Plants that assemble small appliances want a robot that can take over a workstation built for people. It must drive itself to the bench, set its shoulders to the height of the job, look at the parts and work with two human-like arms and hands. The product is a wheeled robot with a human-like upper body. Its elbows must be able to move aside while the hands stay put, because benches are crowded. It works indoors on dry floors, among people. No cable may hang outside.

The maker is a small robot builder with general machining, welding, sheet-metal, printing and electronics benches. It can buy forgings, mouldings, castings, extrusions, stampings, gears, springs, coatings and catalogue drives.

| Target | Value |
|---|---|
| Yearly volume | 50 |
| Base footprint over bumpers | at most 770 x 680 mm |
| Height, upright | at most 2,000 mm |
| Mass | at most 280 kg |
| Payload at the tool flange | 5 kg on either arm, 8 kg on both |
| Reach, shoulder to tool flange | at least 550 mm |
| Shoulder height | down to 1,200 mm or lower, travel at least 350 mm |
| Repeatability at the tool flange | 0.5 mm |
| Travel | at least 1.3 m/s; ramps of 5° |
| Supply | 48 V battery, 4 h between charges |
| Existing docks | two sprung 10 mm contacts, 110 mm apart, 94 mm above the floor, 20 A; docking error ±8 mm |
| Existing tools | six M4 on a 49 mm circle, 31.5 mm pilot |
| People | seen on all sides; robot stops before contact |
| Power failure | body and arms hold their position |
| Cost | build cost up to €70,000; all tooling up to €40,000 |

# The design

**What the numbers ask of the arms and body**

The hardest arm case is 5 kg held level at full reach. I make the arm 256 + 210 + 144 = 610 mm long, so the load alone puts 5 × 9.81 × 0.61 = 30 N m on the shoulder. The body's hardest case is both arms loaded and stretched ahead while it squats or bows. The base must stay driven where a ramp begins.

**Four choices that shape the robot**

| Choice | Taken | Alternative at the brief's limits | Why it loses |
|---|---|---|---|
| Setting the height | folding leg, two 345 mm links | lift column of two tubes | shoulders at 1,200 put the hip's underside at 641; above the 243 mm top plate that leaves 398 mm, so 350 mm of travel leaves 48 mm of guide |
| Driving | two sprung wheels, four castors | the same wheels fixed | at the foot of a 5° ramp they hang 240 × sin 2.5° = 10.5 mm clear |
| Arm gearing | strain wave | planetary, 5 arcmin of play | 610 × 0.00145 = 0.9 mm at the flange |
| Arm links | sand castings | die castings | six shapes at some €20,000 a die break the tooling limit |

**A leg that folds backwards**

Ankle, knee and hip keep the torso over the base. With the knee at 135° and each link leaning 67.5°, the shoulders drop 690 × (1 − cos 67.5°) = 426 mm, from 1,516 to 1,090. The shank folds into a trough in the rear of the deck. The price is a knee that stands 136 mm behind the bumper in the deepest squat. So that it crushes no one, the scanners watch at least 1 m behind the robot whenever the leg moves: 0.14 m for the knee and 0.45 m of allowances leave 0.41 m. The robot docks upright.

Each leg joint has its drive on one side and a 50 x 65 support bearing on the other. The thigh is two 27 mm plates outside the barrels. Two 8 mm pins in arc slots stop the knee.

**Seventeen joints from five modules**

Seven axes in each arm free the elbow. All joints share one build: frameless motor, hollow shaft, strain-wave set and crossed-roller output bearing. "Motor" below is motor torque × ratio × 0.7 for losses. Loads marked "est." include the robot's own weight and are still to be tested.

| Axis | Load, N m | Reducer rated / peak | Motor |
|---|---|---|---|
| Arm 1, 2 | 30 from payload, 48 est. | 52 / 107 | 55 |
| Arm 3, 4 | 17 from payload, 24 est. | 29 / 70 | 29 |
| Arm 5 to 7 | 7 from payload, 9 est. | 10 / 30 | 14 |
| Hip | 205 est., worst pose | 137 / 372 | 140 |
| Knee | 350 est., worst pose | 294 / 647 | 302 |
| Ankle | 520 est., worst pose | 294 / 647 | 302 |
| Neck, 2 axes | 2 kg × 50 mm = 1 | 2 / 3 | servo |

Joints 1 to 4 of each arm have a 48 mm brake. Without one, joint 4 would sink under its 24 N m when power fails; the brake holds 0.62 × 100 = 62 N m. It makes the forearm's barrel 11 mm longer, and its weight of about 0.17 kg with the longer barrel adds only 0.17 × 9.81 × 0.256 = 0.4 N m at the shoulder.

The leg passes through its worst poses on peak torque and parks on its brakes. Two dowels carry each output's torque. At the knee's peak each takes 647 / 0.086 = 7.5 kN. In 8 mm of 6061 plate that is 7,500 / (8 × 8) = 118 MPa, under half of yield.

**Six drives inside each hand**

Each finger has a 12 x 12 mm servo at its knuckle. Two crossed tendons between equal pulleys turn the tip as far again. The pad, 38 mm beyond the middle joint, therefore presses with 0.8 / (0.036 + 0.038 + 0.038) = 7 N. The thumb has one servo to curl and one motor to swing, which makes six drives per hand.

**A base that keeps its grip**

Each wheel sits on an arm pivoted 130 mm behind it, with 6° of play: 130 × sin 6° = 13.6 mm each way. The spring gives 2.7 N/mm × 65 mm = 176 N. Through its 250 : 130 lever that is 338 N, and the drive's own weight brings the wheel to about 400 N. Two wheels at 18 N m push with 2 × 18 / 0.08 = 450 N; a 5° ramp asks 250 × 9.81 × sin 5° = 214 N plus rolling drag.

The 20 mm steel floor plate weighs about 42 kg and lies low, against tipping. Battery and computer stand on it between two walls. Lidars at two opposite corners look through the gap under the deck.

**Pieces and how they are made at 50 a year**

| Family | Material | Process and what it asks |
|---|---|---|
| Chassis plates and walls | S235 steel | laser-cut; welded with tabs in slots, the top screwed on |
| Skirt, risers, deck | DC01 steel, 1.5 and 2 mm | laser-cut and bent; one radius per bend |
| Panels, hood, thigh lids | 5052 aluminium | laser-cut, hood bent |
| Arm links, yokes, shank, hip | A356 aluminium | sand-cast; 1.5 mm left on machined seats |
| Joint housings, gear housings | 6061 aluminium | turned; pilots centre each part on the next |
| Rotor shafts, output flanges | 7075 aluminium | turned |
| Thigh plates, cheeks | 6061 aluminium | milled |
| Torso frame | 6061 aluminium | laser-cut; tenons and edge threads |
| Torso shells | ABS | vacuum-formed; 3° draft |
| Palms, thumb bases, head shells, mounts | PA12 | powder-printed; no tools |
| Phalanges | 7075 aluminium | milled halves |
| Fingertips | NBR | press-moulded |

Reducers, motors, bearings, brakes, wheel gearmotors, castors, lidars, cameras, battery and computer are bought.

**Getting power to the fingertips**

The arm's two power cores and CAN pair fill a 4.2 mm circle and run through a 6 mm bore in joints 1 to 6. They are soldered to each driver board, with plugs under the joint caps. In the leg the cables pass each axis in a printed trumpet that turns with the end cover. A free bow on each side of a clamp in the thigh takes the movement.

**Building and servicing it**

1. Weld floor, walls and castor shelves; slide the wheel arms onto their pivots from the sides.
2. Slide battery and computer in from the ends. A bar holds their inner feet, so only the outer feet are screwed and either comes out through its end panel.
3. Close the chassis top, stand the shank between its cheeks, then fit electronics, skirt and deck.
4. Fit thigh and hip, the torso frame with both finished arms, then head and shells.

**Check against the brief**

| Target | Verdict |
|---|---|
| Volume | met: every process suits 50 a year |
| Footprint | met: 690 x 606 mm |
| Height | met: 1,800 mm |
| Mass | met on the budget of 250 kg; to be weighed |
| Payload | to be tested: by estimate the arms stay within rated torque only if the load's centre is at most 1 N m / 49 N = 20 mm beyond the flange. The brake makes the drives of joints 3 and 4 longer by 11 mm; as much in joint 7 would leave 20 − 11 = 9 mm, so the wrist's loads must be worked out anew with its brakes; the leg needs peak torque |
| Reach | met: 610 mm |
| Shoulder height | met: lowest 1,090, travel 426 mm |
| Repeatability | to be tested |
| Speed | met: 1,075°/s on a 160 mm wheel is 1.5 m/s |
| Ramp | climbing met in travel and thrust: wheel travel 13.6 mm for 10.5; the bumper, 22 mm up, needs 135 × tan 5° = 12 mm. Its grip is to be tested: the pull takes 214 × 80 / 130 = 132 N off the wheels' 800 N and asks a friction of 214 / 668 = 0.32, plus rolling drag. Stopping downhill to be tested: at 1 m/s² it would take 250 + 214 = 464 N of grip from wheels pressed down with about 800 N, a friction of 0.58 with nothing to spare. So downhill the robot drives forwards, keeps to 1 m/s, with full speed's scanner field, and brakes at 0.5 m/s², for 125 + 214 = 339 N and a friction of 0.42. Nothing has to tell the scanners or the wheel driver of the slope: from 1 m/s or less the robot brakes at 0.5 m/s² on the level too, and full speed's field stays on down to 0.5 m/s, with 1.2 m below that. Backwards, braking would take 339 × 80 / 130 = 209 N off the wheels, whose arms pivot 80 mm up and 130 mm behind them, and ask a friction of 339 / 591 = 0.57 |
| Supply | 48 V met; 4 h to be tested: 48 × 54 = 2.6 kWh allows 650 W on average |
| Docks | met: pads 110 mm apart, 94 mm up, ±10 mm of free face; pads and leads are laid out for 20 A |
| Tools | met: six M4 on a 49 mm circle, 31.5 mm pilot |
| Elbow free, no cable outside | met: seven axes in each arm; cables run inside links and covers |
| People | missed while docking and at the bench. In docking the scanners' field is muted and the bumper stops the robot on touch, at 0.05 m/s. Docking must get fields of its own that watch all round and, ahead, end just short of the dock and shrink as it comes near; what switches them safely has to be worked out, and then tested. A bench's legs stand in the 1.2 m field and would stop wheels and arms, so drawing up and working there need their own fields too, and a safe way to see hands that reach over the bench. Elsewhere two 270° lidars cover all sides at shin height; the stop from 1.5 m/s is to be tested |
| Power failure | missed: arm joints 5 to 7 have no brakes and sink slowly, and the ankle's brake is just too weak for its worst pose. Joints 5 to 7 must get brakes, whose weight and length have to be worked into the arm; the 48 mm brake of joints 1 to 4 is too wide for them |
| Cost | not costed: before release the build must be priced against €70,000 and all tooling against €40,000; sand casting, printing, vacuum forming and shared modules serve it |

Weak spots:
- The fingers hold less than the flange. At the knuckles, 257 mm from the wrist, 10 N m less about 2 for the wrist's own weight carries 8 / (9.81 × 0.257) = 3.2 kg, hand included.
- The ankle brake holds 3.2 × 160 = 512 N m, just under the worst 520, so the robot doesn't park there. Power can fail there too, so it must become a 5 N m brake: 5 × 160 = 800 N m. It may grow wider than today's 71 mm but no longer, for the barrel is full from end to end; whether so slim a brake can be bought is still to be checked.
- The leg's full ranges, used singly, can tip the robot. The controller moves the three joints together. A safety-rated monitor of their angles must stop the leg in time; its limits have to be worked out with loaded arms.
- The arms can reach torso and head, and two fingers can meet the thumb. The controller keeps them apart.
- Arm driver boards have no heat sink and would overheat after minutes at rated torque, so current over time is limited. Before that limit acts the arm closes its brakes, or the load would sink. At joints 5 to 7, which have none, it still does.

The model below lacks five changes yet: the fields for docking and bench, a safe way to see hands that reach over the bench, brakes in arm joints 5 to 7, the ankle's stronger brake and the monitor of the leg. All of them guard people, so each holds up the release.

design.py (build123d, millimetres) builds the pieces and their assembly, and ends with product, the parts list, where each made piece names the folder of its shop programs. Its other words: bodies: what moves as one, the first standing still; joins: how the copies of a body hold; joints: a tree, each at 0 in the pose drawn; stops: copies that meet at the end of a range; couples: gears, screws, belts and cables; rolls: how it runs on the floor; springs: their two ends; cables: drawn only; order: each copy with the way it comes from, and how far; show: about six seconds of the product at work; along: threaded on before the wire is fixed; yearly: how many are made in a year; spec: the ratings, loads, sizes and flows of such a product; drives: what moves each axis; tools: tool points with their payload; tolerances: datums, sizes and fits that matter, by piece. Part 1 of 5:

FILE: design.py
"""Wheeled two-arm robot with a folding leg, two seven-axis arms and two five-finger hands."""
import math
from bisect import bisect
from dataclasses import dataclass
from functools import cache
from itertools import accumulate
from typing import NamedTuple

from build123d import *


# ================================================================ sizes

X, Y, Z = Vector(1, 0, 0), Vector(0, 1, 0), Vector(0, 0, 1)
SIDES = {"right": -1, "left": 1}  # the robot's own; it faces -y

# ISO metric coarse threads; clearance holes to ISO 273; heads to ISO 4762, ISO 7380 and ISO 7049
PITCH = {2: 0.4, 2.5: 0.45, 3: 0.5, 4: 0.7, 5: 0.8, 6: 1, 8: 1.25, 10: 1.5, 12: 1.75}
CLEAR = {2: 2.4, 2.2: 2.6, 2.5: 2.9, 2.9: 3.4, 3: 3.4, 4: 4.5, 4.2: 4.8, 5: 5.5, 6: 6.6, 8: 9, 10: 11, 12: 13.5}
CAP_HEAD = {2: 3.8, 2.5: 4.5, 3: 5.5, 4: 7, 5: 8.5, 6: 10, 8: 13, 10: 16, 12: 18}
PAN_HEAD = {2.2: (4.2, 1.83), 2.9: (5.5, 2.41), 4.2: (8, 3.5)}
BOARD_T = 1.6


class Core(NamedTuple):
    """What joints of several sizes share: shaft bearings, cable tube, brake, encoder rings and driver board."""
    name: str
    bearing: str
    shaft: float
    race: float
    width: float
    lip: float
    wall: float  # behind the motor
    shaft_bore: float
    tube: float
    brake_d: float
    brake_h: float
    ring_d: float
    board_d: float
    board_pcd: float
    board_m: float
    leads: tuple  # of the windings: x, pitch and diameter of their holes in the board; diameter over the insulation
    bus_holes: tuple  # x, y and diameter, on both halves of the board
    standoff_af: float

    boss_d = property(lambda c: c.race + 4)  # round each shaft bearing


@dataclass(frozen=True)
class Drive:
    """One size of joint module. z = 0 is the front face of its output bearing; the motor lies below."""
    name: str
    core: Core
    frame: int  # strain wave size
    ratio: int
    rated: float
    peak: float
    d: float  # over the case
    bearing_h: float
    race_h: float
    cup_l: float  # from the flexspline's boss to the back of the circular spline
    spline_h: float
    motor_d: float
    stack: float
    rotor_bore: float
    motor_nm: float
    winding: float
    flange_d: float
    flange_h: float
    case_m: float
    case_pcd: float
    case_screw: float
    hub_m: float
    hub_pcd: float
    hub_screw: float
    out_m: float
    out_pcd: float
    count: int
    plate_h: float
    collar_h: float
    grams: tuple  # output bearing, reducer, motor
    screws: int = 4  # through the case, and in each radial ring
    mount_screw: float = 0
    braked: tuple = (True,)  # the ways it is built

    pitch_d = property(lambda s: round(s.frame * 2.54, 1))
    out_z = property(lambda s: 1 + s.flange_h)
    plate_z = property(lambda s: -s.race_h - s.cup_l)
    spline_z = property(lambda s: s.plate_z + s.spline_h)
    housing_z = property(lambda s: s.plate_z - s.plate_h)
    seat_z = property(lambda s: s.housing_z - s.collar_h)
    room_z = property(lambda s: s.plate_z - s.core.lip - s.core.width)
    stack_z = property(lambda s: s.housing_z - SPIGOT_H - 1 - s.winding - s.stack)
    wall_z = property(lambda s: s.stack_z - s.winding - 1)
    face_z = property(lambda s: s.wall_z - s.core.wall)
    rear_z = property(lambda s: s.wall_z - s.core.width - s.core.lip)
    air_d = property(lambda s: s.rotor_bore + (9 if s.motor_d < 65 else 12))
    rotor_grams = property(lambda s: round(0.006 * ((s.air_d - 1) ** 2 - s.rotor_bore ** 2) * s.stack))  # at 7.6 g/cm3
    lead_r = property(lambda s: s.air_d / 2 + 1.5 if s.core is ARM_CORE else -s.core.leads[0])
    spigot_d = property(lambda s: s.case_pcd - s.case_m - 2)  # centres the circular spline on the motor plate

    def tail_z(self, braked):
        return self.face_z - self.core.brake_h if braked else self.rear_z - 0.5

    def board_z(self, braked):
        return self.tail_z(braked) - ENCODER_ROOM


# The reducers are long cup component sets of sizes 14 to 40, with the cup length and the ratings of each size's catalogue set. Their wave generator
# is the one-piece hollow cam, which ends with the circular spline; it is the Oldham hub that makes the standard set 2 to 6 longer
# Joint modules
ARM_CORE = Core("Arm", "6801", shaft=12, race=21, width=5, lip=1.5, wall=4, shaft_bore=9, tube=8, brake_d=48, brake_h=14, ring_d=26,
                board_d=42, board_pcd=32, board_m=2.5, leads=(-16.8, 4.2, 1.55, 2.3), bus_holes=((-2.3, 17, 2.15), (2.3, 17, 2.15)), standoff_af=4)
LEG_CORE = Core("Leg", "6805", shaft=25, race=37, width=7, lip=2, wall=6, shaft_bore=18, tube=16, brake_d=71, brake_h=19, ring_d=44,
                board_d=78, board_pcd=60, board_m=3, leads=(-31, 6.6, 2.15, 3), bus_holes=((-7, 23.4, 2.7), (-7, 30.6, 2.7)), standoff_af=5.5)
WRIST = Drive("Wrist", ARM_CORE, frame=14, ratio=100, rated=10, peak=30, d=50, bearing_h=16, race_h=8, cup_l=23.5, spline_h=6,
              motor_d=38, stack=12, rotor_bore=18, motor_nm=0.2, winding=3, flange_d=37, flange_h=11, case_m=3, case_pcd=44, case_screw=40,
              hub_m=4, hub_pcd=18, hub_screw=20, out_m=3, out_pcd=30, count=4, plate_h=3, collar_h=11, grams=(165, 90, 85), braked=(False,))
ELBOW = Drive("Elbow", ARM_CORE, frame=17, ratio=100, rated=29, peak=70, d=62, bearing_h=17, race_h=9, cup_l=26.5, spline_h=6.5,
              motor_d=50, stack=14, rotor_bore=26, motor_nm=0.42, winding=3, flange_d=49, flange_h=11, case_m=3, case_pcd=56, case_screw=45,
              hub_m=5, hub_pcd=23, hub_screw=20, out_m=4, out_pcd=39, count=4, plate_h=3, collar_h=11, grams=(270, 150, 160), screws=8)
SHOULDER = Drive("Shoulder", ARM_CORE, frame=20, ratio=100, rated=52, peak=107, d=72, bearing_h=19, race_h=10, cup_l=29, spline_h=7.5,
                 motor_d=60, stack=16, rotor_bore=33, motor_nm=0.78, winding=3, flange_d=59, flange_h=11, case_m=3, case_pcd=66, case_screw=50,
                 hub_m=6, hub_pcd=28, hub_screw=20, out_m=5, out_pcd=46, count=4, plate_h=3, collar_h=12.5, grams=(400, 250, 250), screws=8)
HIP = Drive("Hip", LEG_CORE, frame=32, ratio=160, rated=137, peak=372, d=110, bearing_h=24, race_h=13, cup_l=42, spline_h=14,
            motor_d=70, stack=18, rotor_bore=40, motor_nm=1.25, winding=6, flange_d=84, flange_h=14, case_m=5, case_pcd=98, case_screw=60,
            hub_m=8, hub_pcd=42, hub_screw=30, out_m=8, out_pcd=67, count=6, plate_h=3.5, collar_h=14, grams=(1250, 890, 360), mount_screw=80)
KNEE = Drive("Knee", LEG_CORE, frame=40, ratio=160, rated=294, peak=647, d=135, bearing_h=26, race_h=14, cup_l=51, spline_h=17,
             motor_d=94, stack=19, rotor_bore=51, motor_nm=2.7, winding=6, flange_d=104, flange_h=14, case_m=6, case_pcd=120, case_screw=70,
             hub_m=10, hub_pcd=52, hub_screw=30, out_m=8, out_pcd=86, count=6, plate_h=3.5, collar_h=16, grams=(2050, 1700, 720), mount_screw=90)
DRIVES = (WRIST, ELBOW, SHOULDER, HIP, KNEE)
PRESS = 0.01  # k5 shafts in bearings; N7 bearing seats
SLIP = 0.03  # g6 pilots in H7 bores
GEAR_FIT, SPIGOT_H = 0.02, 1.5  # play and height of the pilots that centre the three members of a reducer
DOWEL_GRIP = 0.02
BOND = 0.06  # glue gap
SLOT_PLAY, PLATE_SCATTER = 0.15, 0.7  # on each side of a tab in a laser-cut slot; room for what rolled plate varies in thickness
FLAT = 0.5  # on both ends of a rotor shaft: it drives wave generator, brake hub and encoder ring
ENCODER_ROOM, TUBE_TAIL = 7, 5  # from the brake to the driver board, and to the cable tube's end
BRAKE_SCREW_ANGLE = 25  # from the board's standoffs
STUD_L, BOARD_SCREW = 4, 6  # of a standoff
BUTTON_HOLES, BUTTON_HOLE_D = ((11.2, -0.6), (8.6, -0.6)), 0.7  # in the arm driver board
BUS_D, GROMMET_H = 4.2, 2  # the arm's cores in their sleeve, and the grommet that grips them above the board
CASE_SCREW_Z, FLANGE_SCREW_Z, PAIR_ANGLE = -5.5, 8.5, 11  # the two rings of radial screws
LEAD_ANGLE = 180  # where the motor's and the brake's leads pass
BUS_PLUG = (20, 16, 5.2)  # a mated pair between two arm joints


class Bend(NamedTuple):
    """One bending joint of an arm: the yoke before it, and the link whose barrel holds its drive and whose tube holds the next roll drive.
    The origin lies on the bend's axis, which is y; x runs along the arm. Rows: x, front, back, half thickness, fullness."""
    name: str
    link: str
    before: Drive
    drive: Drive
    after: Drive
    yoke_l: float  # from the roll joint's mouth to the bend
    tube_l: float  # from the bend to the next mouth
    back: float  # the barrel's ends
    front: float
    yoke_rows: tuple
    link_rows: tuple

    barrel_d = property(lambda s: s.drive.d + 2 * LINK_WALL)
    cap_d = property(lambda s: s.barrel_d - 7)
    mouth_d = property(lambda s: s.drive.d - 8)  # under the caps
    yoke_back = property(lambda s: s.back + YOKE_T)


UPPER_ARM, FOREARM, WRIST_L, FOOT_TO_SHOULDER = 256, 210, 144, 240.5
UPPER_TUBE, FORE_TUBE, WRIST_TUBE = 152, 122, 110
LINK_WALL, LINK_LIP, SEAM = 3.5, 3, 1
YOKE_T, YOKE_WEB, YOKE_BORE, YOKE_RELIEF = 32, 5, 18, 3
SUNK = 0.3  # radial screw heads lie this far under the skin
STOCK = 1.5  # left on the castings' seats
CAP_H, BAND_W, BAND_T = 5, 7, 0.8
SHOULDER_BEND = Bend("Shoulder", "Upper arm", SHOULDER, SHOULDER, ELBOW, 95, UPPER_TUBE, 26, -81,
                     ((-94, -39.5, 39.5, 39.5, 2), (-81, -39.5, 39.5, 39.5, 2), (-74, -35, 40, 36, 2), (-63, -16, 45, 28, 2), (-47, 7, 55, 25, 2.2), (-28, 19, 57, 27, 2.6), (-10, 21, 57, 28, 3)),
                     ((10, -79, 14, 29, 2.6), (38, -77, 18, 29, 2.4), (64, -56, 30, 31.5, 2.2), (92, -36, 34.5, 34.5, 2), (112, -34.5, 34.5, 34.5, 2), (UPPER_TUBE, -34.5, 34.5, 34.5, 2)))
ELBOW_BEND = Bend("Elbow", "Forearm", ELBOW, ELBOW, WRIST, UPPER_ARM - UPPER_TUBE, FORE_TUBE, 20, -81,
                  ((-103, -34.5, 34.5, 34.5, 2), (-88, -34.5, 34.5, 34.5, 2), (-80, -31, 35, 32, 2), (-67, -14, 40.5, 26, 2), (-48, 9, 50.5, 21, 2), (-26, 19, 51.5, 23, 2.4), (-10, 19, 51, 25, 3)),
                  ((8, -79, 10, 25, 2.6), (30, -78, 17, 25, 2.5), (50, -65, 28.3, 28.2, 2.5), (76, -34, 28.5, 28.5, 2.05), (92, -28.5, 28.5, 28.5, 2), (FORE_TUBE, -28.5, 28.5, 28.5, 2)))
WRIST_BEND = Bend("Wrist", "Wrist link", WRIST, WRIST, WRIST, FOREARM - FORE_TUBE, WRIST_TUBE, 22, -62,
                  ((-87, -28.5, 28.5, 28.5, 2), (-72, -28.5, 28.5, 28.5, 2), (-65, -25, 29.5, 26, 2), (-55, -11, 37.5, 21, 2), (-40, 9, 50, 18, 2.1), (-22, 18, 53, 19, 2.6), (-8, 19, 53, 20, 3)),
                  ((6, -61, 10, 22, 2.6), (24, -60.5, 16.5, 24.5, 2.5), (36, -56, 28, 27.8, 2.5), (62, -34, 28.5, 28.5, 2.1), (80, -28.5, 28.5, 28.5, 2), (WRIST_TUBE, -28.5, 28.5, 28.5, 2)))
BENDS = (SHOULDER_BEND, ELBOW_BEND, WRIST_BEND)
FOOT_D, FOOT_PCD, FOOT_T, DOWEL_POSITION = 107, 94, 10, 0.05
FOOT_L = FOOT_TO_SHOULDER - SHOULDER_BEND.yoke_l
TOOL_D, TOOL_PCD, TOOL_L, TOOL_PILOT = 58, 49, WRIST_L - WRIST_TUBE, 31.5  # six M4 on a circle of 49
TOOL_PORTS = {"Tool socket": (Y, 1), "Teach button": (-X, 0.75)}  # where each looks, and the pitch of its fine M8 thread
PORT_Z, PORT_L, SPOT_FACE = 19.5, 10, (15, 1)
LEG_Y = 80  # leg, torso and head stand behind the middle of the deck
SHOULDER_X, SHOULDER_Z, SHOULDER_RISE = 251, 1516, 45
ARM_LIMITS = (178, 130, 178, 135, 178, 128, 360)
ARM_SPEEDS = (180, 180, 225, 225, 225, 225, 225)
ARM_POSE = {"right": (-2, -125, -12, -1, 0, 4, 180), "left": (-18, 117, -14, 12, 0, 2, 0)}


class Digit(NamedTuple):
    """A finger. Each of its links lies along x from its own joint, with y toward the palm and z along the joint.
    Rows of the rubber tip: x, back, pad, half width, fullness."""
    name: str
    length: float  # from the knuckle to the middle joint
    bent: tuple  # knuckle and middle joint, at rest
    limits: tuple  # of the knuckle, from there
    bone: float
    tip_rows: tuple


# Hands: z runs out from the tool flange, x toward the palm
FINGER = Digit("Finger", 36, (8, 13), (-8, 78), 30,
               ((8.5, -7.5, 7.5, 8, 2.8), (19, -7.2, 7, 7.6, 2.6), (30, -5.5, 6.6, 7, 2.4), (38, -3, 6.2, 5.8, 2.2), (42.5, -0.5, 5.2, 3.9, 2), (44, 1.3, 3.9, 1.7, 2)))
THUMB = Digit("Thumb", 22, (7, 11), (-25, 61), 13, ((8.5, -7.5, 7.5, 8, 2.8), (14, -6.6, 7, 7.4, 2.4), (19, -4, 5.8, 5.5, 2.1), (21.5, -0.5, 3, 2, 2)))
FINGER_W, FINGER_EDGE, KNUCKLE_R, MIDDLE_R, FORK_DEPTH, FORK_PLAY = 17, 4, 8.3, 7.5, 7.2, 0.2
FINGER_SERVO_W, FINGER_SERVO_L, FINGER_SERVO_BOSS, FINGER_SERVO_SCREWS = 12, 50, 6, (-22, -36)
FINGER_SHAFT, FINGER_SQUARE, BONE_T, BONE_BORE, BONE_R, PHALANX_SCREW_Y = 4, 3, 5, 5, (6, 2.5), 4.6
FORK_HALF = FINGER_SERVO_W / 2 + FORK_PLAY
PULLEY_D, PULLEY_Z, BONE_GRIP = 12, (0.1 - FORK_HALF, -BONE_T / 2), 0.03
TENDON_D, TENDON_R, TENDON_GROOVE, TENDON_WAY, TENDON_Z = 0.5, 5, 0.7, 3, {1: -3.5, -1: -5.1}  # the one that opens the tip, and the one that curls it
NIPPLE_D, NIPPLE_SPREAD, KNUCKLE_NIPPLES, MIDDLE_NIPPLES = 1.2, 30, 220, -40  # the tendons' swaged ends, and where they sit on the pulleys
KNUCKLES, FINGER_CURLS = ((2.5, 29.25, 113), (2.5, 9.75, 115), (2.5, -9.75, 113), (2.5, -29.25, 111)), (0, 2, 5, 9)
PALM_ROWS = ((6, 22, 22, 22, 2), (19, 22, 22, 22, 2), (34, 33, 19, 18, 2.6), (55, 40, 17, 16, 4), (80, 43, 16, 15, 5), (98, 42, 15, 14, 5), (120, 40, 14.5, 13, 5))  # z, half width, back, palm, fullness
PALM_END = ((20, 98), (2, 98), (-7.5, 106), (-8.5, 125), (20, 125))  # x, z: the back runs on over the knuckles
PALM_SPLIT, PALM_LID_Z, CUFF_D, CUFF_Z, ADAPTER_T = -10.7, 23, 34, 12, 6
THUMB_AXIS, THUMB_REACH, THUMB_Z, THUMB_LEAN, THUMB_ARM_Z = (0, 18), 49, 93, 15, (27, 35)
THUMB_ROWS = ((26, -2, 17, 6, 2.6), (29.5, 0, 29, 8, 2.6), (33, 2, 36, 9, 2.6), (40, 7, 43, 10.5, 2.6), (48, 15.5, 46.5, 11, 2.6), (57, 24, 49, 10.5, 2.6),
              (66, 29.5, 51, 9.8, 2.6), (76, 34.5, 53.5, 9.2, 2.7), (89, 39, 57, 8.8, 2.8))  # from the swing's axis: z, inside, outside, half width, fullness
THUMB_HEEL = ((18.5, 35), (19, 41), (25, 58))  # x, z: it swings round the palm's edge
THUMB_SEAM, THUMB_SEAM_LEAN, THUMB_SCREW_Y, THUMB_PEG = (26.5, 51), 27, 4, (16, 3, 2)
SPINDLE_D, SPINDLE_Z, THUMB_HUB, THUMB_SET_Z = 8, (23, 39), 14, 31.5
PALM_WINDOW = ((-1, 61), (4, 61), (4, 80), (6, 80), (6, 93), (-1, 93))  # x, z, on the thumb's side
HAND_BOARD, HAND_BOARD_AT, HAND_BOARD_SCREWS = (34, 19), (3, -9, 42), 28

# Torso and head. Rows: z, half width, front, back, fullness
TORSO_ROWS = ((1098, 89, 77, 71, 3), (1109, 101, 90, 82, 3), (1126, 107, 100, 87, 3), (1185, 127, 122, 96, 3), (1250, 162, 142, 105, 3), (1314, 203, 153, 110, 2.9),
              (1352, 217, 155, 112, 2.8), (1391, 220, 150, 110, 2.7), (1425, 209, 139, 104, 2.6), (1456, 182, 122, 95, 2.5), (1484, 151, 101, 84, 2.4),
              (1507, 110, 79, 70, 2.3), (1528, 70, 60, 57, 2.1), (1545, 50, 51, 52, 2))
HEAD_ROWS = ((1548, 38, 30, 30, 2), (1560, 62, 57, 54, 2.2), (1585, 85, 84, 76, 2.3), (1612, 93, 98, 90, 2.4), (1650, 95, 106, 100, 2.4), (1700, 93, 108, 104, 2.3),
             (1738, 83, 97, 95, 2.2), (1764, 68, 79, 79, 2.1), (1789, 39, 46, 46, 2), (1797, 21, 24, 24, 2), (1800, 6, 7, 7, 2))
SHELL, SHELL_SEAM, SHELL_DRAFT, SHELL_TRIM = 3, 0.3, 3, 3.5
CHEST_PLATE_Z, CHEST_PLATE_TIP, CHEST_PLATE_TOP, CHEST_PLATE_BOW = (1408, 1507), (107, 1461), 34, 5  # an eye: lowest and highest, its corner, half its level top, the rise of its upper arcs
CHEST_SLOT, CHEST_SLOT_R, CHEST_CAMERA_Z = (86, 14), 1.5, 1351
SHELL_SCREW_X, SHELL_SCREW_Z = 136, (1318, 1355)
ARM_HOLE = 83
VISOR = ((57, 1613, 58), (74, 1700, 3), (58, 1724, 10), (25, 1731, 120))
CHIN_Z, BROW_Z, BROW_W, TILT_Z, HEAD_CAMERA_Z, NECK_W = 1562, 1700, 1.6, 1660, 1684, 48
HEAD_BOSSES = ((66, 1712), (-66, 1712), (62, 1606), (-62, 1606))
FRAME_W, FRAME_T, SEAT_T, NECK_PLATE_Z, TENON = 112, 6, 12, 1479, 30
SERVO, SERVO_AXIS, HORN_T, HORN_PCD = (40, 21, 43), 10, 4, 14  # neck servos
NECK_D, NECK_JOURNAL, SLEEVE_SCREWS = 94, 86, 100
PLUG_WAY, NECK_WAY_Z = (20, 9), -34  # passes a moulded USB-C plug (12.35 x 6.5) beside the servo's lead
CAMERA, CAMERA_SCREWS = (90, 25, 25), 45

# Leg
ANKLE_Z, SHANK_L, THIGH_L = 335, 345, 345
KNEE_Z, HIP_Z = ANKLE_Z + SHANK_L, ANKLE_Z + SHANK_L + THIGH_L
BARREL_HALF, BARREL_D, END_COVER_T, MODULE_SUNK = 82, {KNEE: 164, HIP: 136}, 6, 6
SHANK_ROWS = ((0, 61, 81), (100, 61, 78), (122, 51.5, 76))  # from each end: distance, half width, half depth
SHANK_WALL = 6
WAIST_D, WAIST_H, WAIST_PCD, WAIST_BORE = 122, 84, 88, 56
WAIST_Z = HIP_Z + WAIST_H
SIDE_T, SIDE_EDGE, LID_T, LID_RIM, POCKET_RIM = 27, 5, 2, 7, 18
DRIVE_WEB, IDLE_WEB = 16, 13
THIGH_R = (82, 70)
IDLER = (50, 65, 7)  # thin section bearing opposite each drive
IDLER_LIP, CIRCLIP, CIRCLIP_GROOVE = 2, (47, 57, 2), 2.15  # DIN 471 for a shaft of 50
CIRCLIP_Z = END_COVER_T + SEAM + IDLER_LIP + IDLER[2]
COVER_FLOOR, COVER_END, COVER_BORE = 1, CIRCLIP_Z + 5, 40
TRUMPET_D, TRUMPET_R, TRUMPET_COLLAR = 18, (9.5, 12), (60, 3)  # cable guide: waist, inner and outer flare, collar
TRUMPET_HORN, HORN_AT, CLAMP_AT, HIP_BOW = (5, 7), (21, 17.2), 190, (38, 260)
CHEEK_T, CHEEK_FOOT, CHEEK_SCREWS, CHEEK_DOWELS = 20, 25, (-124, -100, 100, 124), (-112, 112)
LEG_RANGES = {"ankle": [-80, 5], "knee": [-5, 135], "hip": [-90, 90]}  # the controller moves the three together, to keep the torso over the base and the thigh 25 off the deck
KNEE_MID, HIP_MID = (abs(sum(LEG_RANGES[joint])) / 2 for joint in ("knee", "hip"))
STOP_PIN, STOP_PCD, STOP_SLOT = (8, 24), (KNEE.d + BARREL_D[KNEE]) / 2, (9, 7)  # the knee's hard stop keeps the thigh a hand's thickness off the hood

# Base
BASE_W, BASE_L, BASE_H, CORNER_R, SKIN = 600, 670, 384, 50, 1.5
CORNER = Vector(BASE_W / 2 - CORNER_R, CORNER_R - BASE_L / 2)  # centre of the front corner that has the lidar
EDGE_Z, SKIRT_Z, TOP_Z, DECK_Z = 22, 35, 243, 299
EDGE_PROUD = (3, 10)  # the safety edge stands out at the sides, and further ahead and behind
SKIRT_SEAM, SKIRT_SCREW_Y = 1, (-180, -30)  # each half of the skirt draws off lengthwise
WELL_Y, SHELF_TAB = 84, 40
FLOOR_Z, FLOOR_T, TOP_T, WALL_X, WALL_T = 44, 20, 12, 120, 10
DECK_TOP, DECK_RIM, DECK_T = (288, 321, 80), (295, 332, 70), 2  # half width, half length, corner
RISER_X, RISER_Y, RISER_CUT = 238, 270, 40
SKIRT_OPENING = (216, 246)
HOOD_SLOT = 67  # half width
TROUGH, TROUGH_Z = 88, 264  # half width and sill of the way that the shank folds into, 25 clear of it
LINER_X, LINER_FRONT, LINER_HOLE = 113, -62, 40
HOOD_W, HOOD_FRONT, HOOD_LIP, HOOD_SLOPE, HOOD_RUN, HOOD_R, HOOD_FALL = 390, -80, 17, 27, 76, 200, 40
PANEL_W, PANEL_Z, PANEL_SCREW_Z = 270, (47, 219), (56, 210)
DOCK, DOCK_Z, PAD, PAD_X = (212, 58), 94, (48, 30, 6), 55
LIDAR_AT, LIDAR_SIDE, LIDAR_Z, LIDAR_COVER = Vector(247, -282), 56, 201, (197, 189)  # cover: from x, from z
LIDAR_BEVEL, LIDAR_CAP_SCREW = 50, (24, 7)
STOP_X, STOP_Z, STOP_BACK, STOP_WALL, STOP_SCREW = 229, (166, 222), 4, 6, (42, 18)
STRIP_X, STRIP_Z, STRIP_H = 228, 115, 7
VENT_Y, VENT_Z = (105, 205), (80, 138)
START_Z = 342
REAR_FITTINGS = {"Main switch": (-85, DOCK_Z), "Service socket": (-45, DOCK_Z), "Antenna": (70, DOCK_Z),
                 "Brake release": (-85, DOCK_Z + 40), "Charge socket": (-45, DOCK_Z + 40)}  # in the rear panel
WHEEL_D, WHEEL_W, TRACK = 160, 44, 500
SWING_X, SWING_T, PIVOT_Y, SPRING_Y, SWING_PLAY = 206, 12, 130, -120, 6
GEARBOX, WHEEL_PCD = 70, 34
PIVOT_BUSH, HUB_D, HUB_L = (20, 26, 20), 34, 80  # bore, diameter, length
FOOT_BAR, FOOT_BAR_Y, FOOT_BAR_Z = (30, 8), 112, FLOOR_Z + 4.6  # over the inner feet of battery and computer
CABLE_WAY_D = 38
SPRING = {"wire": 3.5, "outer": 36, "active_coils": 16, "free_length": 186, "fitted_length": 121}  # 400 N on each wheel; two thirds of the weight stay on the castors
CASTOR_AT, CASTOR_H, CASTOR_HOLES = (205, 240), 100, (51.5, 61.5)


# ================================================================ features

class Bore(NamedTuple):
    """A drilled hole. thread: the tapped length; sink: a countersink's diameter; seat: a counterbore's diameter and depth; fine: a fine thread's pitch."""
    at: Vector
    along: Vector
    d: float
    depth: float
    thread: float = 0
    sink: float = 0
    seat: tuple = ()
    blind: bool = False
    reamed: bool = False
    fine: float = 0

    pitch = property(lambda h: h.fine or PITCH[h.d])


def polar(r, angle, z=0):
    return Vector(r * math.cos(math.radians(angle)), r * math.sin(math.radians(angle)), z)


def circle(pcd, count, z=0, start=0):
    return [polar(pcd / 2, start + 360 * k / count, z) for k in range(count)]


def grid(xs, ys, zs=(0,)):
    return [Vector(x, y, z) for x in xs for y in ys for z in zs]


def point(place, at):
    return (place * Pos(Vector(at))).position


def heading(place, way):
    return point(place, way) - place.position


def frame(origin, z, x=None):
    return Plane(Vector(origin), x_dir=x, z_dir=z).location


def tapped(spots, along, m, length, through=False):
    return [Bore(at, along, m, length if through else length + 2 * PITCH[m], length, blind=not through) for at in spots]


def plain(spots, along, d, depth, **more):
    return [Bore(at, along, d, depth, **more) for at in spots]


def clearance(spots, along, m, depth, sunk=False, seat=0):
    return plain(spots, along, CLEAR[m], depth, sink=round(2.24 * m, 2) * sunk, seat=(CAP_HEAD[m] + 0.5, seat) if seat else ())


def doweled(spots, along, d, depth, sliding=False):
    """Reamed through: under size to grip the dowel, or over size to slide on it."""
    return plain(spots, along, round(d + (SLIP if sliding else -DOWEL_GRIP if d > 2 else -DOWEL_GRIP / 2), 2), depth, reamed=True)


def radial(make, d, z, *sizes, count=4, **more):
    """Holes toward the z axis: one on each diagonal, or a pair astride it."""
    ways = [way for start in {4: [45], 8: [45 - PAIR_ANGLE, 45 + PAIR_ANGLE]}[count] for way in circle(2, 4, start=start)]
    return [hole for way in ways for hole in make([way * (d / 2) + Z * z], -way, *sizes, **more)]


def moved(place, holes):
    return [h._replace(at=point(place, h.at), along=heading(place, h.along)) for h in holes]


def rod(at, along, d, length):
    return Solid.make_cylinder(d / 2, length, Plane(Vector(at), z_dir=along))


def brick(x0, x1, y0, y1, z0, z1):
    return Solid.make_box(abs(x1 - x0), abs(y1 - y0), abs(z1 - z0), Plane((min(x0, x1), min(y0, y1), min(z0, z1))))


def drill(holes):
    """Cuts the holes from the piece that is being built."""
    cutters = []
    for h in holes:
        core = (h.d - PITCH[h.d] if h.thread and h.blind else h.d) / 2
        mouth = max(h.sink, h.seat[0] if h.seat else h.d) / 2
        line = [(0, -0.6), (mouth, -0.6)]
        if h.sink:
            line += [(mouth, 0), (h.d / 2, mouth - h.d / 2)]
        if h.seat:
            line += [(mouth, h.seat[1]), (h.d / 2, h.seat[1])]
        if h.thread and h.blind:
            line += [(h.d / 2, h.thread), (core, h.thread)]
        line += [(core, h.depth), (0, h.depth + 0.6 * core * h.blind)]
        cutter = Solid.revolve(Face(Wire.make_polygon([(r, 0, z) for r, z in line])), 360, Axis.Z)
        cutters.append(cutter.moved(frame(h.at, h.along)))
    add(cutters, mode=Mode.SUBTRACT)


def stepped(outside, inside=(), edge=0.4):
    """The half section (r, z) of a turned piece, with its edges broken. Each side is z, diameter, z, diameter, ..., z from below."""
    def side(steps):
        return [(steps[k] / 2, steps[k + j]) for k in range(1, len(steps), 2) for j in (-1, 1)]
    corners = side(outside) + side(inside or (outside[0], 0, outside[-1]))[::-1]
    line = []
    for a, b, c in zip(corners[-1:] + corners, corners, corners[1:] + corners):
        before, after = Vector(a) - Vector(b), Vector(c) - Vector(b)
        size = min(edge, 0.35 * before.length, 0.35 * after.length)
        if b[0] and size > 0.09 and before.cross(after).Z < 0:
            line += [tuple(Vector(b) + way.normalized() * round(size, 2)) for way in (before, after)]
        else:
            line.append(b)
    return [(round(p[0], 4), round(p[1], 4)) for p in line]


def turn(line, place=Location(), mode=Mode.ADD):
    """Revolves a half section about the z axis of place; a third number in a point rounds that corner."""
    with BuildSketch(Plane(place * Plane.XZ.location)) as section:
        add(shape_of(line))
    revolve(section.sketch, Axis(place.position, heading(place, Z)), mode=mode)


def shape_of(line):
    """A face through the points (x, y) or (x, y, corner radius)."""
    area = sum(a[0] * b[1] - b[0] * a[1] for a, b in zip(line, [*line[1:], line[0]]))
    face = Face(Wire.make_polygon([p[:2] for p in line[::1 if area > 0 else -1]]))
    for x, y, r in (p for p in line if len(p) == 3 and p[2]):
        face = face.fillet_2d(r, [face.vertices().sort_by_distance((x, y, 0))[0]])
    return face


def oblong(x0, x1, y0, y1, r=0):
    return [(x0, y0, r), (x1, y0, r), (x1, y1, r), (x0, y1, r)]


def both_sides(half):
    """An outline from its half at +x."""
    return [*half, *((-p[0], *p[1:]) for p in half[::-1])]


def prism(line, low, high, plane=Plane.XY, mode=Mode.ADD):
    """Extrudes an outline from low to high along the plane's normal."""
    with BuildSketch(plane.offset(low)) as sketch:
        add(shape_of(line) if isinstance(line, (list, tuple)) else line)
    extrude(sketch.sketch, high - low, dir=plane.z_dir, mode=mode)


def turned(line, holes=()):
    with BuildPart() as piece:
        turn(line)
        if holes:
            drill(holes)
    return piece.part


def ring(bore, d, low, high, edge=0.3):
    return turned(stepped((low, d, high), (low, bore, high), edge))


def make_screw(kind, d, length):
    with BuildPart() as screw:
        tip = [(0, -length), (0.39 * d, -length), (d / 2, 0.11 * d - length)]
        if kind == "ISO4762":
            top, key = d, 0.8 * d
            turn([*tip, (d / 2, 0), (CAP_HEAD[d] / 2, 0), (CAP_HEAD[d] / 2, d), (0, d)])
        elif kind == "ISO10642":
            top, key = 0, 0.62 * d
            turn([*tip, (d / 2, -0.62 * d), (1.12 * d, 0), (0, 0)])
        elif kind == "ISO4026":
            top, key = 0, 0.5 * d
            turn([*tip, (d / 2, 0), (0, 0)])
        elif kind == "ISO7380":
            top, key = 0.55 * d, 0.62 * d
            turn([*tip, (d / 2, 0), (0.95 * d, 0), (0.88 * d, 0.22 * d), (0.4 * d, top), (0, top)])
        else:
            (head, top), key = PAN_HEAD[d], 0.6 * d
            turn([(0, -length), (0.1 * d, -length), (d / 2, 0.8 * d - length), (d / 2, 0), (head / 2, 0), (head / 2, 0.58 * top), (head / 3, top), (0, top)])
        with BuildSketch(Plane.XY.offset(top)):
            RegularPolygon(key / 2, 6, major_radius=False)
        extrude(amount=-0.4 * d, mode=Mode.SUBTRACT)
    return screw.part


# ---------------------------------------------------------------- sculpted bodies

def outline_at(x, y0, y1, z0, z1, n, slope):
    """The outline across X at x: y0 to y1 wide, z0 to z1 high. n: 2 an ellipse, 6 nearly square. Both halves lean in from z = 0 by slope."""
    y, half, edges = (y0 + y1) / 2, (y1 - y0) / 2, []
    for high in (z1, z0):
        lean = slope * abs(high)
        turns = [k * math.pi / 400 for k in range(401)]
        rise = [abs(math.sin(t)) ** (2 / n) if 0 < k < 400 else 0 for k, t in enumerate(turns)]
        fine = [Vector(x, y + (half - lean * r) * math.copysign(abs(math.cos(t)) ** (2 / n), math.cos(t)), high * r) for t, r in zip(turns, rise)]
        run = [0, *accumulate((b - a).length for a, b in zip(fine, fine[1:]))]
        spots = [(bisect(run, s := run[-1] * k / 12) - 1, s) for k in range(1, 12)]
        points = [fine[0], *(fine[i] + (fine[i + 1] - fine[i]) * ((s - run[i]) / (run[i + 1] - run[i])) for i, s in spots), fine[-1]]
        ways = [Vector(0, -lean, way * high).normalized() * (run[-1] / 12) for way in (1, -1)]
        edges.append(Edge.make_spline(points, ways, parameters=list(range(13)), scale=False))
    return Wire(edges)


def even(rows, count):
    """Rows at even steps, on curves that pass through the given ones and never overshoot them."""
    steps = [math.hypot(b[0] - a[0], max(abs(v - u) for u, v in zip(a[1:5], b[1:5]))) for a, b in zip(rows, rows[1:])]
    rates = [[(v - u) / h for u, v in zip(a, b)] for a, b, h in zip(rows, rows[1:], steps)]
    slopes = [rates[0], *([2 * p * q / (p + q) if p * q > 0 else 0 for p, q in zip(a, b)] for a, b in zip(rates, rates[1:])), rates[-1]]
    out = []
    for i in range(count):
        s, k = i * sum(steps) / (count - 1), 0
        while k < len(steps) - 1 and s > steps[k]:
            s, k = s - steps[k], k + 1
        t, h = s / steps[k], steps[k]
        out.append([(1 + 2 * t) * (1 - t) ** 2 * a + t * (1 - t) ** 2 * h * p + t * t * (3 - 2 * t) * b + t * t * (t - 1) * h * q
                    for a, b, p, q in zip(rows[k], rows[k + 1], slopes[k], slopes[k + 1])])
    return out


@cache
def body(rows, wall=0.0, draft=0.0, count=44):
    """A smooth solid along X through rows (x, y0, y1, z0, z1, n); with wall, the room inside it."""
    rows, wires = even(rows, count), []
    for k, row in enumerate(rows):
        a, b = rows[max(k - 1, 0)], rows[min(k + 1, count - 1)]
        steep = [min(math.hypot(1, (b[i] - a[i]) / (b[0] - a[0])), 4) for i in range(5)]
        sides = [row[i] + wall * steep[i] * (1 if i % 2 else -1) for i in range(1, 5)]
        wires.append(outline_at(row[0], *sides, row[5], math.tan(math.radians(draft)) * steep[1]))
    return Solid.make_loft(wires)


def upright(rows):
    """Rows (height, half width, front, back, fullness) for a body that stands along X and looks toward +Z."""
    return tuple((z, -half, half, -back, front, n) for z, half, front, back, n in rows)


def shrunk(rows, wall):
    """The rows of a closed body's inside."""
    low, high = rows[0][0], rows[-1][0]
    most = [max(row[k] for row in rows) for k in (1, 2, 3)]
    return tuple((low + wall + (z - low) * (1 - 2 * wall / (high - low)), *(v * (1 - wall / m) for v, m in zip(sizes, most)), n) for z, *sizes, n in rows)


def belt(a, ra, b, rb):
    """A face round two circles."""
    a, b = Vector(a), Vector(b)
    ahead, spread = math.degrees(math.atan2((b - a).Y, (b - a).X)), math.degrees(math.acos((ra - rb) / (b - a).length))
    p = [b + polar(rb, ahead + t) for t in (-spread, 0, spread)] + [a + polar(ra, ahead + t) for t in (spread, 180, -spread)]
    return Face(Wire([Edge.make_three_point_arc(*p[:3]), Edge.make_line(p[2], p[3]), Edge.make_three_point_arc(*p[3:]), Edge.make_line(p[5], p[0])]))


# ---------------------------------------------------------------- sheet and plate

class Fold(NamedTuple):
    """A flange left of the edge from a to b. Its outline counts from a, and from the end of the bend; spans: where the bend has metal."""
    a: tuple
    b: tuple
    angle: float
    radius: float
    outline: list
    spans: tuple = ()
    windows: tuple = ()

    place = property(lambda s: frame(s.a, Z, Vector(s.b) - Vector(s.a)))
    strips = property(lambda s: s.spans or ((0, math.dist(s.a, s.b)),))


def pierced(outline, windows):
    outer, *inner = ((line if isinstance(line, Face) else shape_of(line)).outer_wire() for line in (outline, *windows))
    return Face(outer, inner)


class Sheet(NamedTuple):
    t: float
    outline: list
    holes: list = ()
    windows: list = ()
    folds: list = ()

    def face(self):
        return pierced(self.outline, self.windows)

    def k(self, fold):
        return 0.38 if fold.radius <= self.t else 0.43 if fold.radius <= 3 * self.t else 0.5

    def allowance(self, fold):
        return math.radians(abs(fold.angle)) * (fold.radius + self.k(fold) * self.t)

    def bend_line(self, fold):
        return [point(fold.place, (u, self.allowance(fold) / 2)) for u in (0, math.dist(fold.a, fold.b))]

    def flat(self):
        faces = [f.place * shape_of(oblong(*span, 0, self.allowance(f))) for f in self.folds for span in f.strips]
        faces += [f.place * Pos(0, self.allowance(f)) * pierced(f.outline, f.windows) for f in self.folds]
        return (self.face() + faces).faces()[0] if faces else self.face()


def folded(sheet):
    with BuildPart() as piece:
        prism(sheet.face(), 0, sheet.t)
        for fold in sheet.folds:
            pivot = Z * (sheet.t + fold.radius if fold.angle > 0 else -fold.radius)
            hinge = Axis(point(fold.place, pivot), heading(fold.place, X) * math.copysign(1, fold.angle))
            for span in fold.strips:
                revolve(fold.place * (Plane.XZ * shape_of(oblong(*span, 0, sheet.t))), hinge, abs(fold.angle))
            prism(pierced(fold.outline, fold.windows), 0, sheet.t, Plane(fold.place * Pos(pivot) * Rot(fold.angle, 0, 0) * Pos(-pivot)))
        if sheet.holes:
            drill(sheet.holes)
    return piece.part


# ================================================================ joint modules

def slip(d):
    """Play of a pilot; bores over 100 are milled, not bored, and need more."""
    return SLIP if d <= 100 else 0.1


def case_spots(s, z):
    return circle(s.case_pcd, s.screws, z)


def mount_spots(s, z):
    """The eight long screws that hold a leg module in its barrel."""
    return [at for k, at in enumerate(circle(s.case_pcd, 12, z)) if k % 3 and s.core is LEG_CORE]


def case_holes(s, z, depth, seat=0):
    return clearance(case_spots(s, z) + mount_spots(s, z), -Z, s.case_m, depth, seat=seat)


def case_seat(s):
    return (s.case_m + 0.5) * (s.core is LEG_CORE)


def board_spots(core, z):
    return circle(core.board_pcd, 3, z)


def brake_spots(core, z):
    return circle(core.board_pcd, 3, z, BRAKE_SCREW_ANGLE)


def lead_spots(c, x, z):
    return grid([x], (-c.leads[1], 0, c.leads[1]), [z])


def lead_way(c):
    """Width of the notches that the three leads of the windings pass."""
    return 2 * c.leads[1] + c.leads[3] + 1


def boss_z(s):
    return -s.bearing_h + 1.5


def hub_seat(s):
    """Depth of the counterbores in the output flange: the screws enter the flexspline by more than their diameter."""
    return max(s.hub_m + 0.2, s.out_z + s.race_h + s.hub_m + 0.5 - s.hub_screw)


def motor_housing(s):
    """The boss round its bearing is the brake's pilot."""
    c = s.core
    line = stepped((s.rear_z, c.boss_d - SLIP, s.face_z, max(s.motor_d + 4, c.board_d), s.seat_z, s.d - 0.2, s.housing_z),
                   (s.rear_z, c.race - 3, s.rear_z + c.lip, c.race - PRESS, s.wall_z, s.motor_d - 2, s.stack_z, s.motor_d + BOND, s.housing_z))
    return line, [*tapped(case_spots(s, s.housing_z), -Z, s.case_m, s.collar_h - 0.8 * s.case_m - 1),
                  *clearance(mount_spots(s, s.housing_z), -Z, s.case_m, s.collar_h),
                  *tapped([at for braked in s.braked for at in (brake_spots if braked else board_spots)(c, s.face_z)], Z, c.board_m, c.wall, through=True),
                  *plain(lead_spots(c, -s.lead_r, s.face_z), Z, c.leads[3] + 0.5, c.wall)]


def motor_plate(s):
    """Its boss reaches into the windings. The bearing floats 0.3 off the shoulder, and is bonded under preload."""
    c = s.core
    line = stepped((s.room_z, c.boss_d, s.housing_z - SPIGOT_H, s.motor_d + BOND - SLIP, s.housing_z, s.d - 0.2, s.plate_z - SPIGOT_H, s.spigot_d - GEAR_FIT, s.plate_z),
                   (s.room_z, c.race + SLIP, s.plate_z - c.lip + 0.3, c.race - 3, s.plate_z))
    return line, case_holes(s, s.plate_z - SPIGOT_H, s.plate_h - SPIGOT_H)


def gear_housing(s):
    """Round the flexspline's cup: its spigot centres it in the output bearing, and its bore centres the circular spline."""
    bore, top = 2 * raceway(s, 0)[0][0], -s.bearing_h
    line = stepped((s.spline_z, s.d - 0.2, top, bore - GEAR_FIT, top + SPIGOT_H), (s.spline_z, bore, top - SPIGOT_H, max(bore - 3, s.pitch_d + 0.6), top + SPIGOT_H), 0.3)
    return line, case_holes(s, top, top - s.spline_z)


def rotor_shaft(s, braked):
    c, top, tail, seat = s.core, s.spline_z, s.tail_z(braked) - 2.5, s.stack_z + s.stack
    line = stepped((tail, c.shaft - BOND, s.rear_z + 1, c.shaft + PRESS, s.wall_z, c.shaft + 2.5, s.stack_z, s.rotor_bore - BOND, seat, s.rotor_bore + 1.5, seat + 1.5, c.shaft + 2.5,
                    s.room_z, c.shaft + PRESS, s.plate_z - 1, c.shaft - BOND, top), (tail, c.shaft_bore, top), 0.3)
    leads = {s.rear_z + 1: s.rear_z + 0.2, s.plate_z - 1: s.plate_z}  # a cone leads each bearing onto its seat
    return [(r, leads.get(z, z) if r < c.shaft / 2 else z) for r, z in line], []


def shaft_flats(s, braked):
    """Each flat, from its shoulder to past the shaft's end."""
    return (s.rear_z, s.tail_z(braked) - 3.5), (s.plate_z + 0.5, s.spline_z + 1)


def flatted_hub(c, line, low, high):
    """A turned hub whose bore has the shaft's flat from low to high."""
    with BuildPart() as hub:
        turn(line)
        add(brick(c.shaft / 2 - FLAT + BOND, c.shaft / 2 + 0.5, -c.shaft / 4, c.shaft / 4, low, high))
    return hub.part


def output_flange(s):
    """In the arm it spreads over the heads of the case screws, so that the next link's thin collar is screwed straight onto its rim."""
    rim = (s.flange_d, 3.6, s.d - SLIP) if s.core is ARM_CORE else (s.flange_d - slip(s.flange_d),)
    line = stepped((-1, s.core.tube + 4 - SLIP, 1, *rim, s.out_z), (-1, s.core.tube + 0.1, s.out_z))
    holes = [*clearance(circle(s.hub_pcd, s.count, s.out_z), -Z, s.hub_m, s.flange_h, seat=hub_seat(s)),
             *tapped(out_spots(s, s.out_z), -Z, s.out_m, s.flange_h, through=True), *drive_dowels(s)]
    return line, holes + radial(tapped, s.d, FLANGE_SCREW_Z, 3, 6, count=s.screws) * (s.core is ARM_CORE)


def drive_dowels(s, mate=0):
    """Two dowels in the output flange clock the next link and carry the torque. mate: the holes in that link instead, this deep."""
    spots = circle(s.out_pcd, 2, s.out_z, 30 * (s.core is ARM_CORE))
    return doweled(spots, Z, s.out_m, mate, sliding=True) if mate else doweled(spots, -Z, s.out_m, s.flange_h)


def out_spots(s, z):
    return circle(s.out_pcd, s.count, z, 30 * (s.core is LEG_CORE))


def make_motor_housing(s):
    return turned(*motor_housing(s))


def make_motor_plate(s):
    return turned(*motor_plate(s))


def make_gear_housing(s):
    return turned(*gear_housing(s))


def make_rotor_shaft(s, braked):
    with BuildPart() as shaft:
        turn(rotor_shaft(s, braked)[0])
        add([brick(s.core.shaft / 2 - FLAT, s.core.shaft, -10, 10, *span) for span in shaft_flats(s, braked)], mode=Mode.SUBTRACT)
    return shaft.part


def make_output_flange(s):
    return turned(*output_flange(s))


def make_cable_tube(s, braked):
    return ring(s.core.tube - 2, s.core.tube, s.tail_z(braked) - TUBE_TAIL, s.out_z - 1, 0)


def make_cable_bush(bore, press):
    """Sits in an end of an arm's cable tube."""
    return turned(stepped((-4, ARM_CORE.tube - 2 + press, 0, ARM_CORE.tube, 1), (-4, bore, 1), 0.3))


def make_board_grommet():
    """Grips the cores in the driver board's middle, so that their twist and pull end before the solder joints."""
    hole = ARM_CORE.tube
    return turned(stepped((-0.5, hole + 1.4, 0, hole, BOARD_T, hole + 1.4, BOARD_T + GROMMET_H), (-0.5, BUS_D, BOARD_T + GROMMET_H), 0))


def make_tube_bush(c):
    """In the rotor shaft's tail: it carries the far end of the cable tube."""
    return ring(c.tube + 0.08, c.shaft_bore + 0.04, 0, 5, 0.1)


def standoff_threads(c, length):
    """Its stud, and its tapped end."""
    return Bore(Vector(), Z, c.board_m, STUD_L, STUD_L), Bore(Z * -length, Z, c.board_m, BOARD_SCREW - 0.5, BOARD_SCREW - 0.5)


def make_standoff(c, length):
    with BuildPart() as standoff:
        with BuildSketch():
            RegularPolygon(c.standoff_af / 2, 6, major_radius=False, rotation=30)
        extrude(amount=-length)
        Cylinder(c.board_m / 2, STUD_L, align=(Align.CENTER, Align.CENTER, Align.MIN))
        drill(standoff_threads(c, length)[1:])
    return standoff.part


def make_driver_board(c):
    x, _, d, _ = c.leads
    with BuildPart() as board:
        with BuildSketch():
            Circle(c.board_d / 2)
            Circle(c.tube / 2, mode=Mode.SUBTRACT)
            with Locations(*board_spots(c, 0)):
                Circle(c.board_m / 2 + 0.1, mode=Mode.SUBTRACT)
            with Locations(*lead_spots(c, x, 0)):
                Circle(d / 2, mode=Mode.SUBTRACT)
            for x, y, d in c.bus_holes:
                with Locations((x, y), (x, -y)):
                    Circle(d / 2, mode=Mode.SUBTRACT)
            if c is ARM_CORE:
                with Locations(*BUTTON_HOLES):
                    Circle(BUTTON_HOLE_D / 2, mode=Mode.SUBTRACT)
        extrude(amount=BOARD_T)
    return board.part


def raceway(s, play):
    """The vee in which the crossed rollers run, from below."""
    r, z = s.flange_d / 2 + 0.4 - play, -s.race_h / 2 - 1.4
    return [(r, z - 1.5), (r - 1.2, z), (r, z + 1.5)]


def make_output_bearing_outer(s):
    r = raceway(s, 0)[0][0]
    line = [*stepped((-s.bearing_h, s.d - slip(s.d), 0))[:-2], (r, 0), *raceway(s, 0)[::-1], (r, -s.bearing_h)]
    return turned(line, case_holes(s, 0, s.bearing_h, case_seat(s)) + case_threads(s))


def case_threads(s):
    return radial(tapped, s.d, CASE_SCREW_Z, 3, 5.6, count=s.screws, through=True) * (s.core is ARM_CORE)


def make_output_bearing_inner(s):
    r, bore = raceway(s, 0.05)[0][0], s.core.tube / 2 + 2
    line = [(bore, -s.race_h), (r, -s.race_h), *raceway(s, 0.05), (r, -2.8), (r - 2, -2.8), (r - 2, 1), (bore + 0.4, 1), (bore, 0.6)]
    return turned(line, clearance(circle(s.hub_pcd, s.count, 1), -Z, s.hub_m, s.race_h + 1))


def make_lip_seal(s):
    r = raceway(s, 0)[0][0]
    return turned([(r + 0.1, 0), (r - 1.4, 0), (r - 2.15, -1.8), (r - 0.7, -0.9), (r - 0.7, -2.5), (r + 0.1, -2.5)])


def make_circular_spline(s):
    """Its rim fits over the motor plate's spigot, and its own spigot into the gear housing."""
    low, high = s.plate_z - SPIGOT_H, s.spline_z + SPIGOT_H
    line = stepped((low, s.d - slip(s.d), s.spline_z, 2 * raceway(s, 0)[0][0] - GEAR_FIT, high), (low, s.spigot_d, s.plate_z + 0.2, s.pitch_d + 0.2, high), 0.2)
    return turned(line, case_holes(s, s.spline_z, s.spline_h + SPIGOT_H))


def hub_threads(s):
    return tapped(circle(s.hub_pcd, s.count, -s.race_h), -Z, s.hub_m, -s.race_h - boss_z(s), through=True)


def make_flexspline(s):
    boss, rim, floor = s.hub_pcd + 2 * s.hub_m, s.plate_z + 0.5, -s.race_h - 1
    bore, pilot = s.core.tube / 2 + 0.5, (s.core.tube + 4 - GEAR_FIT) / 2  # in the output bearing's bore
    return turned([(bore, 3 - s.race_h), (pilot - 0.3, 3 - s.race_h), (pilot, 2.7 - s.race_h), (pilot, -s.race_h),
                   (boss / 2, -s.race_h), (boss / 2, floor), (s.pitch_d / 2, floor), (s.pitch_d / 2, rim), (s.pitch_d / 2 - 0.5, rim),
                   (s.pitch_d / 2 - 0.5, floor - 0.5), (boss / 2, floor - 0.5), (boss / 2, boss_z(s)), (bore, boss_z(s))], hub_threads(s))


def make_wave_generator(s):
    low, high = s.plate_z + 0.8, s.spline_z
    return flatted_hub(s.core, stepped((low, s.pitch_d - 1.2, high), (low, s.core.shaft, high), 0), low, high)


def make_stator(s):
    low, high = s.stack_z, s.stack_z + s.stack
    return turned(stepped((low - s.winding, s.motor_d - 3.6, low, s.motor_d, high, s.motor_d - 3.6, high + s.winding), (low - s.winding, s.air_d, high + s.winding), 0.3))


def make_rotor(s):
    return ring(s.rotor_bore, s.air_d - 1, s.stack_z, s.stack_z + s.stack)

def make_bearing_inner(bore, d, width):
    return ring(bore, bore + 0.32 * (d - bore), 0, width)


def make_bearing_outer(bore, d, width):
    return ring(bore + 0.32 * (d - bore) + 0.1, d, 0, width)


def brake_holes(c):
    return clearance(brake_spots(c, -c.brake_h), Z, c.board_m, c.brake_h)


def brake_threads(c):
    return tapped(board_spots(c, -c.brake_h), Z, c.board_m, STUD_L + 1)


def brake_disc_z(c):
    return 2 - c.brake_h, 6 - c.brake_h


def make_brake_body(c):
    disc, (low, high) = c.board_pcd - 2 * c.board_m, brake_disc_z(c)
    with BuildPart() as brake:
        turn(stepped((-c.brake_h, c.brake_d, 0), (-c.brake_h, c.shaft + 2, low - 0.1, disc, high + 0.1, c.shaft + 2, c.wall - c.width - c.lip - 0.5, c.boss_d, 0), 0.3))
        with Locations(polar(c.brake_d / 2, LEAD_ANGLE)):
            Box(c.brake_d - disc - 2, lead_way(c), 3 * c.brake_h, mode=Mode.SUBTRACT)
        drill(brake_holes(c) + brake_threads(c))
    return brake.part


def make_brake_disc(c):
    low, high = brake_disc_z(c)
    return flatted_hub(c, stepped((low, c.board_pcd - 2 * c.board_m - 1, high), (low, c.shaft, high), 0), low, high)


def make_rotor_encoder_ring(c):
    return flatted_hub(c, stepped((-5, c.ring_d, -0.5), (-5, c.ring_d - 7, -2.5, c.shaft, -0.5), 0), -2.5, -0.5)


def make_output_encoder_ring(c):
    return ring(c.tube + BOND, c.ring_d - 9, -5, -3, 0)


# ================================================================ arm

def link_rows(rows):
    return tuple((x, y0, y1, -half, half, n) for x, y0, y1, half, n in rows)


def bend_seat(b):
    """Where the bend's module stands in the link and on the yoke."""
    return frame((0, b.back, 0), Y, -X)


def tube_seat(b):
    return frame((b.tube_l, 0, 0), X, Y)


def collar_seat(b):
    return frame((-b.yoke_l, 0, 0), X, Y)


def case_screw_holes(s):
    return radial(clearance, s.d + 2 * (LINK_WALL - SUNK), CASE_SCREW_Z, 3, LINK_WALL + 1, count=s.screws, sunk=True)


def flange_screw_holes(s):
    return radial(clearance, s.d + 2 * (LINK_WALL - SUNK), FLANGE_SCREW_Z, 3, LINK_WALL + 1, count=s.screws, sunk=True)


def socket_line(steps):
    """The half section of a stepped bore from its mouth inward, with a lead-in at each step: z, diameter, z, ..."""
    way = math.copysign(0.5, steps[2] - steps[0])
    line = [(0, steps[0] - 4 * way), (steps[1] / 2 + 0.5, steps[0] - 4 * way)]
    for z0, d, z1 in zip(steps[::2], steps[1::2], steps[2::2]):
        line += [(d / 2 + 0.5, z0), (d / 2, z0 + way), (d / 2, z1)]
    return line + [(0, steps[-1])]


def link_skin(b):
    r, low = b.barrel_d / 2, b.front - b.back
    with BuildPart() as skin:
        add(body(link_rows(b.link_rows)))
        turn([(0, 0), (r, 0), (r, low + 4, 6), (r - 3, low), (0, low)], bend_seat(b))
    return skin.part


def link_room(b):
    """What the sand core leaves free."""
    low, s = b.front - b.back, b.after
    with BuildPart() as room:
        add(body(link_rows(b.link_rows), LINK_WALL))
        split(bisect_by=Plane.YZ.offset(b.tube_l + s.seat_z - 4), keep=Keep.BOTTOM)
        turn(stepped((s.seat_z - 8, s.d - 2 * STOCK, 1), edge=0), tube_seat(b))
        turn(stepped((low - 1, b.mouth_d - 2 * STOCK, low + LINK_LIP, b.drive.d - 2 * STOCK, 1), edge=0), bend_seat(b))
    return room.part


def link_sockets(b):
    """Each machined mouth: its place with z outward, and its steps."""
    return [(bend_seat(b), (0, b.drive.d, b.drive.seat_z)), (tube_seat(b), (0, b.after.d, b.after.seat_z)), (frame((0, b.front, 0), -Y, X), (0, b.mouth_d, -LINK_LIP - 0.5))]


def link_holes(b):
    return moved(bend_seat(b), case_screw_holes(b.drive)) + moved(tube_seat(b), case_screw_holes(b.after))


def casting(skin, room, sockets, holes):
    with BuildPart() as piece:
        add(skin)
        add(room, mode=Mode.SUBTRACT)
        for place, steps in sockets:
            turn(socket_line(steps), place, Mode.SUBTRACT)
        drill(holes)
    return piece.part


def make_arm_link(b):
    return casting(link_skin(b), link_room(b), link_sockets(b), link_holes(b))


def yoke_skin(b, relieved=True):
    r = b.barrel_d / 2
    with BuildPart() as skin:
        add(body(link_rows(b.yoke_rows)))
        if relieved:
            turn(stepped((-70, b.barrel_d + 2 * YOKE_RELIEF, SEAM), edge=0), bend_seat(b), Mode.SUBTRACT)
        turn([(0, SEAM), (r, SEAM), (r, YOKE_T - 4, 6), (r - 3, YOKE_T), (0, YOKE_T)], bend_seat(b) * Rot(0, 0, 180))
    return skin.part


def yoke_room(b):
    """What the sand core leaves free."""
    s, floor = b.drive, b.drive.out_z + YOKE_WEB
    with BuildPart() as room:
        add(body(link_rows(b.yoke_rows), LINK_WALL))
        split(bisect_by=Plane.YZ.offset(b.before.out_z + YOKE_WEB - b.yoke_l), keep=Keep.TOP)
        turn([(0, floor + STOCK), (b.barrel_d / 2 - 2, floor + STOCK), (b.barrel_d / 2 + 7, 5), (b.barrel_d / 2 + 7, -70), (0, -70)], bend_seat(b) * Rot(0, 0, 180), Mode.SUBTRACT)
        turn(stepped((0, b.before.d - 2 * STOCK, b.before.out_z - STOCK, collar_bore(b.before), b.before.out_z + YOKE_WEB + 1), edge=0), collar_seat(b))
        turn(stepped((0, s.d - 2 * STOCK, s.out_z - STOCK, YOKE_BORE, floor + STOCK, s.d - 2 * STOCK, YOKE_T - LINK_LIP, b.mouth_d - 2 * STOCK, YOKE_T + 1), edge=0),
             bend_seat(b) * Rot(0, 0, 180))
    return room.part


def collar_bore(s):
    return s.out_pcd - 2 * s.out_m - 4


def flange_socket(s):
    return (0, s.d, SEAM - s.out_z)


def yoke_sockets(b):
    flip = Pos(0, 0, SEAM) * Rot(180, 0, 0)
    return [(bend_seat(b) * flip, flange_socket(b.drive)), (collar_seat(b) * flip, flange_socket(b.before)),
            (frame((0, b.yoke_back, 0), Y, X), (0, b.mouth_d, b.drive.out_z + YOKE_WEB - YOKE_T))]


def yoke_screw_holes(b):
    s = b.drive
    return moved(bend_seat(b), clearance(out_spots(s, s.out_z + YOKE_WEB), -Z, s.out_m, YOKE_WEB))


def yoke_holes(b):
    return yoke_screw_holes(b) + moved(bend_seat(b), drive_dowels(b.drive, YOKE_WEB)) + moved(collar_seat(b), flange_screw_holes(b.before) + drive_dowels(b.before, YOKE_WEB))


def make_arm_yoke(b):
    return casting(yoke_skin(b), yoke_room(b), yoke_sockets(b), yoke_holes(b))
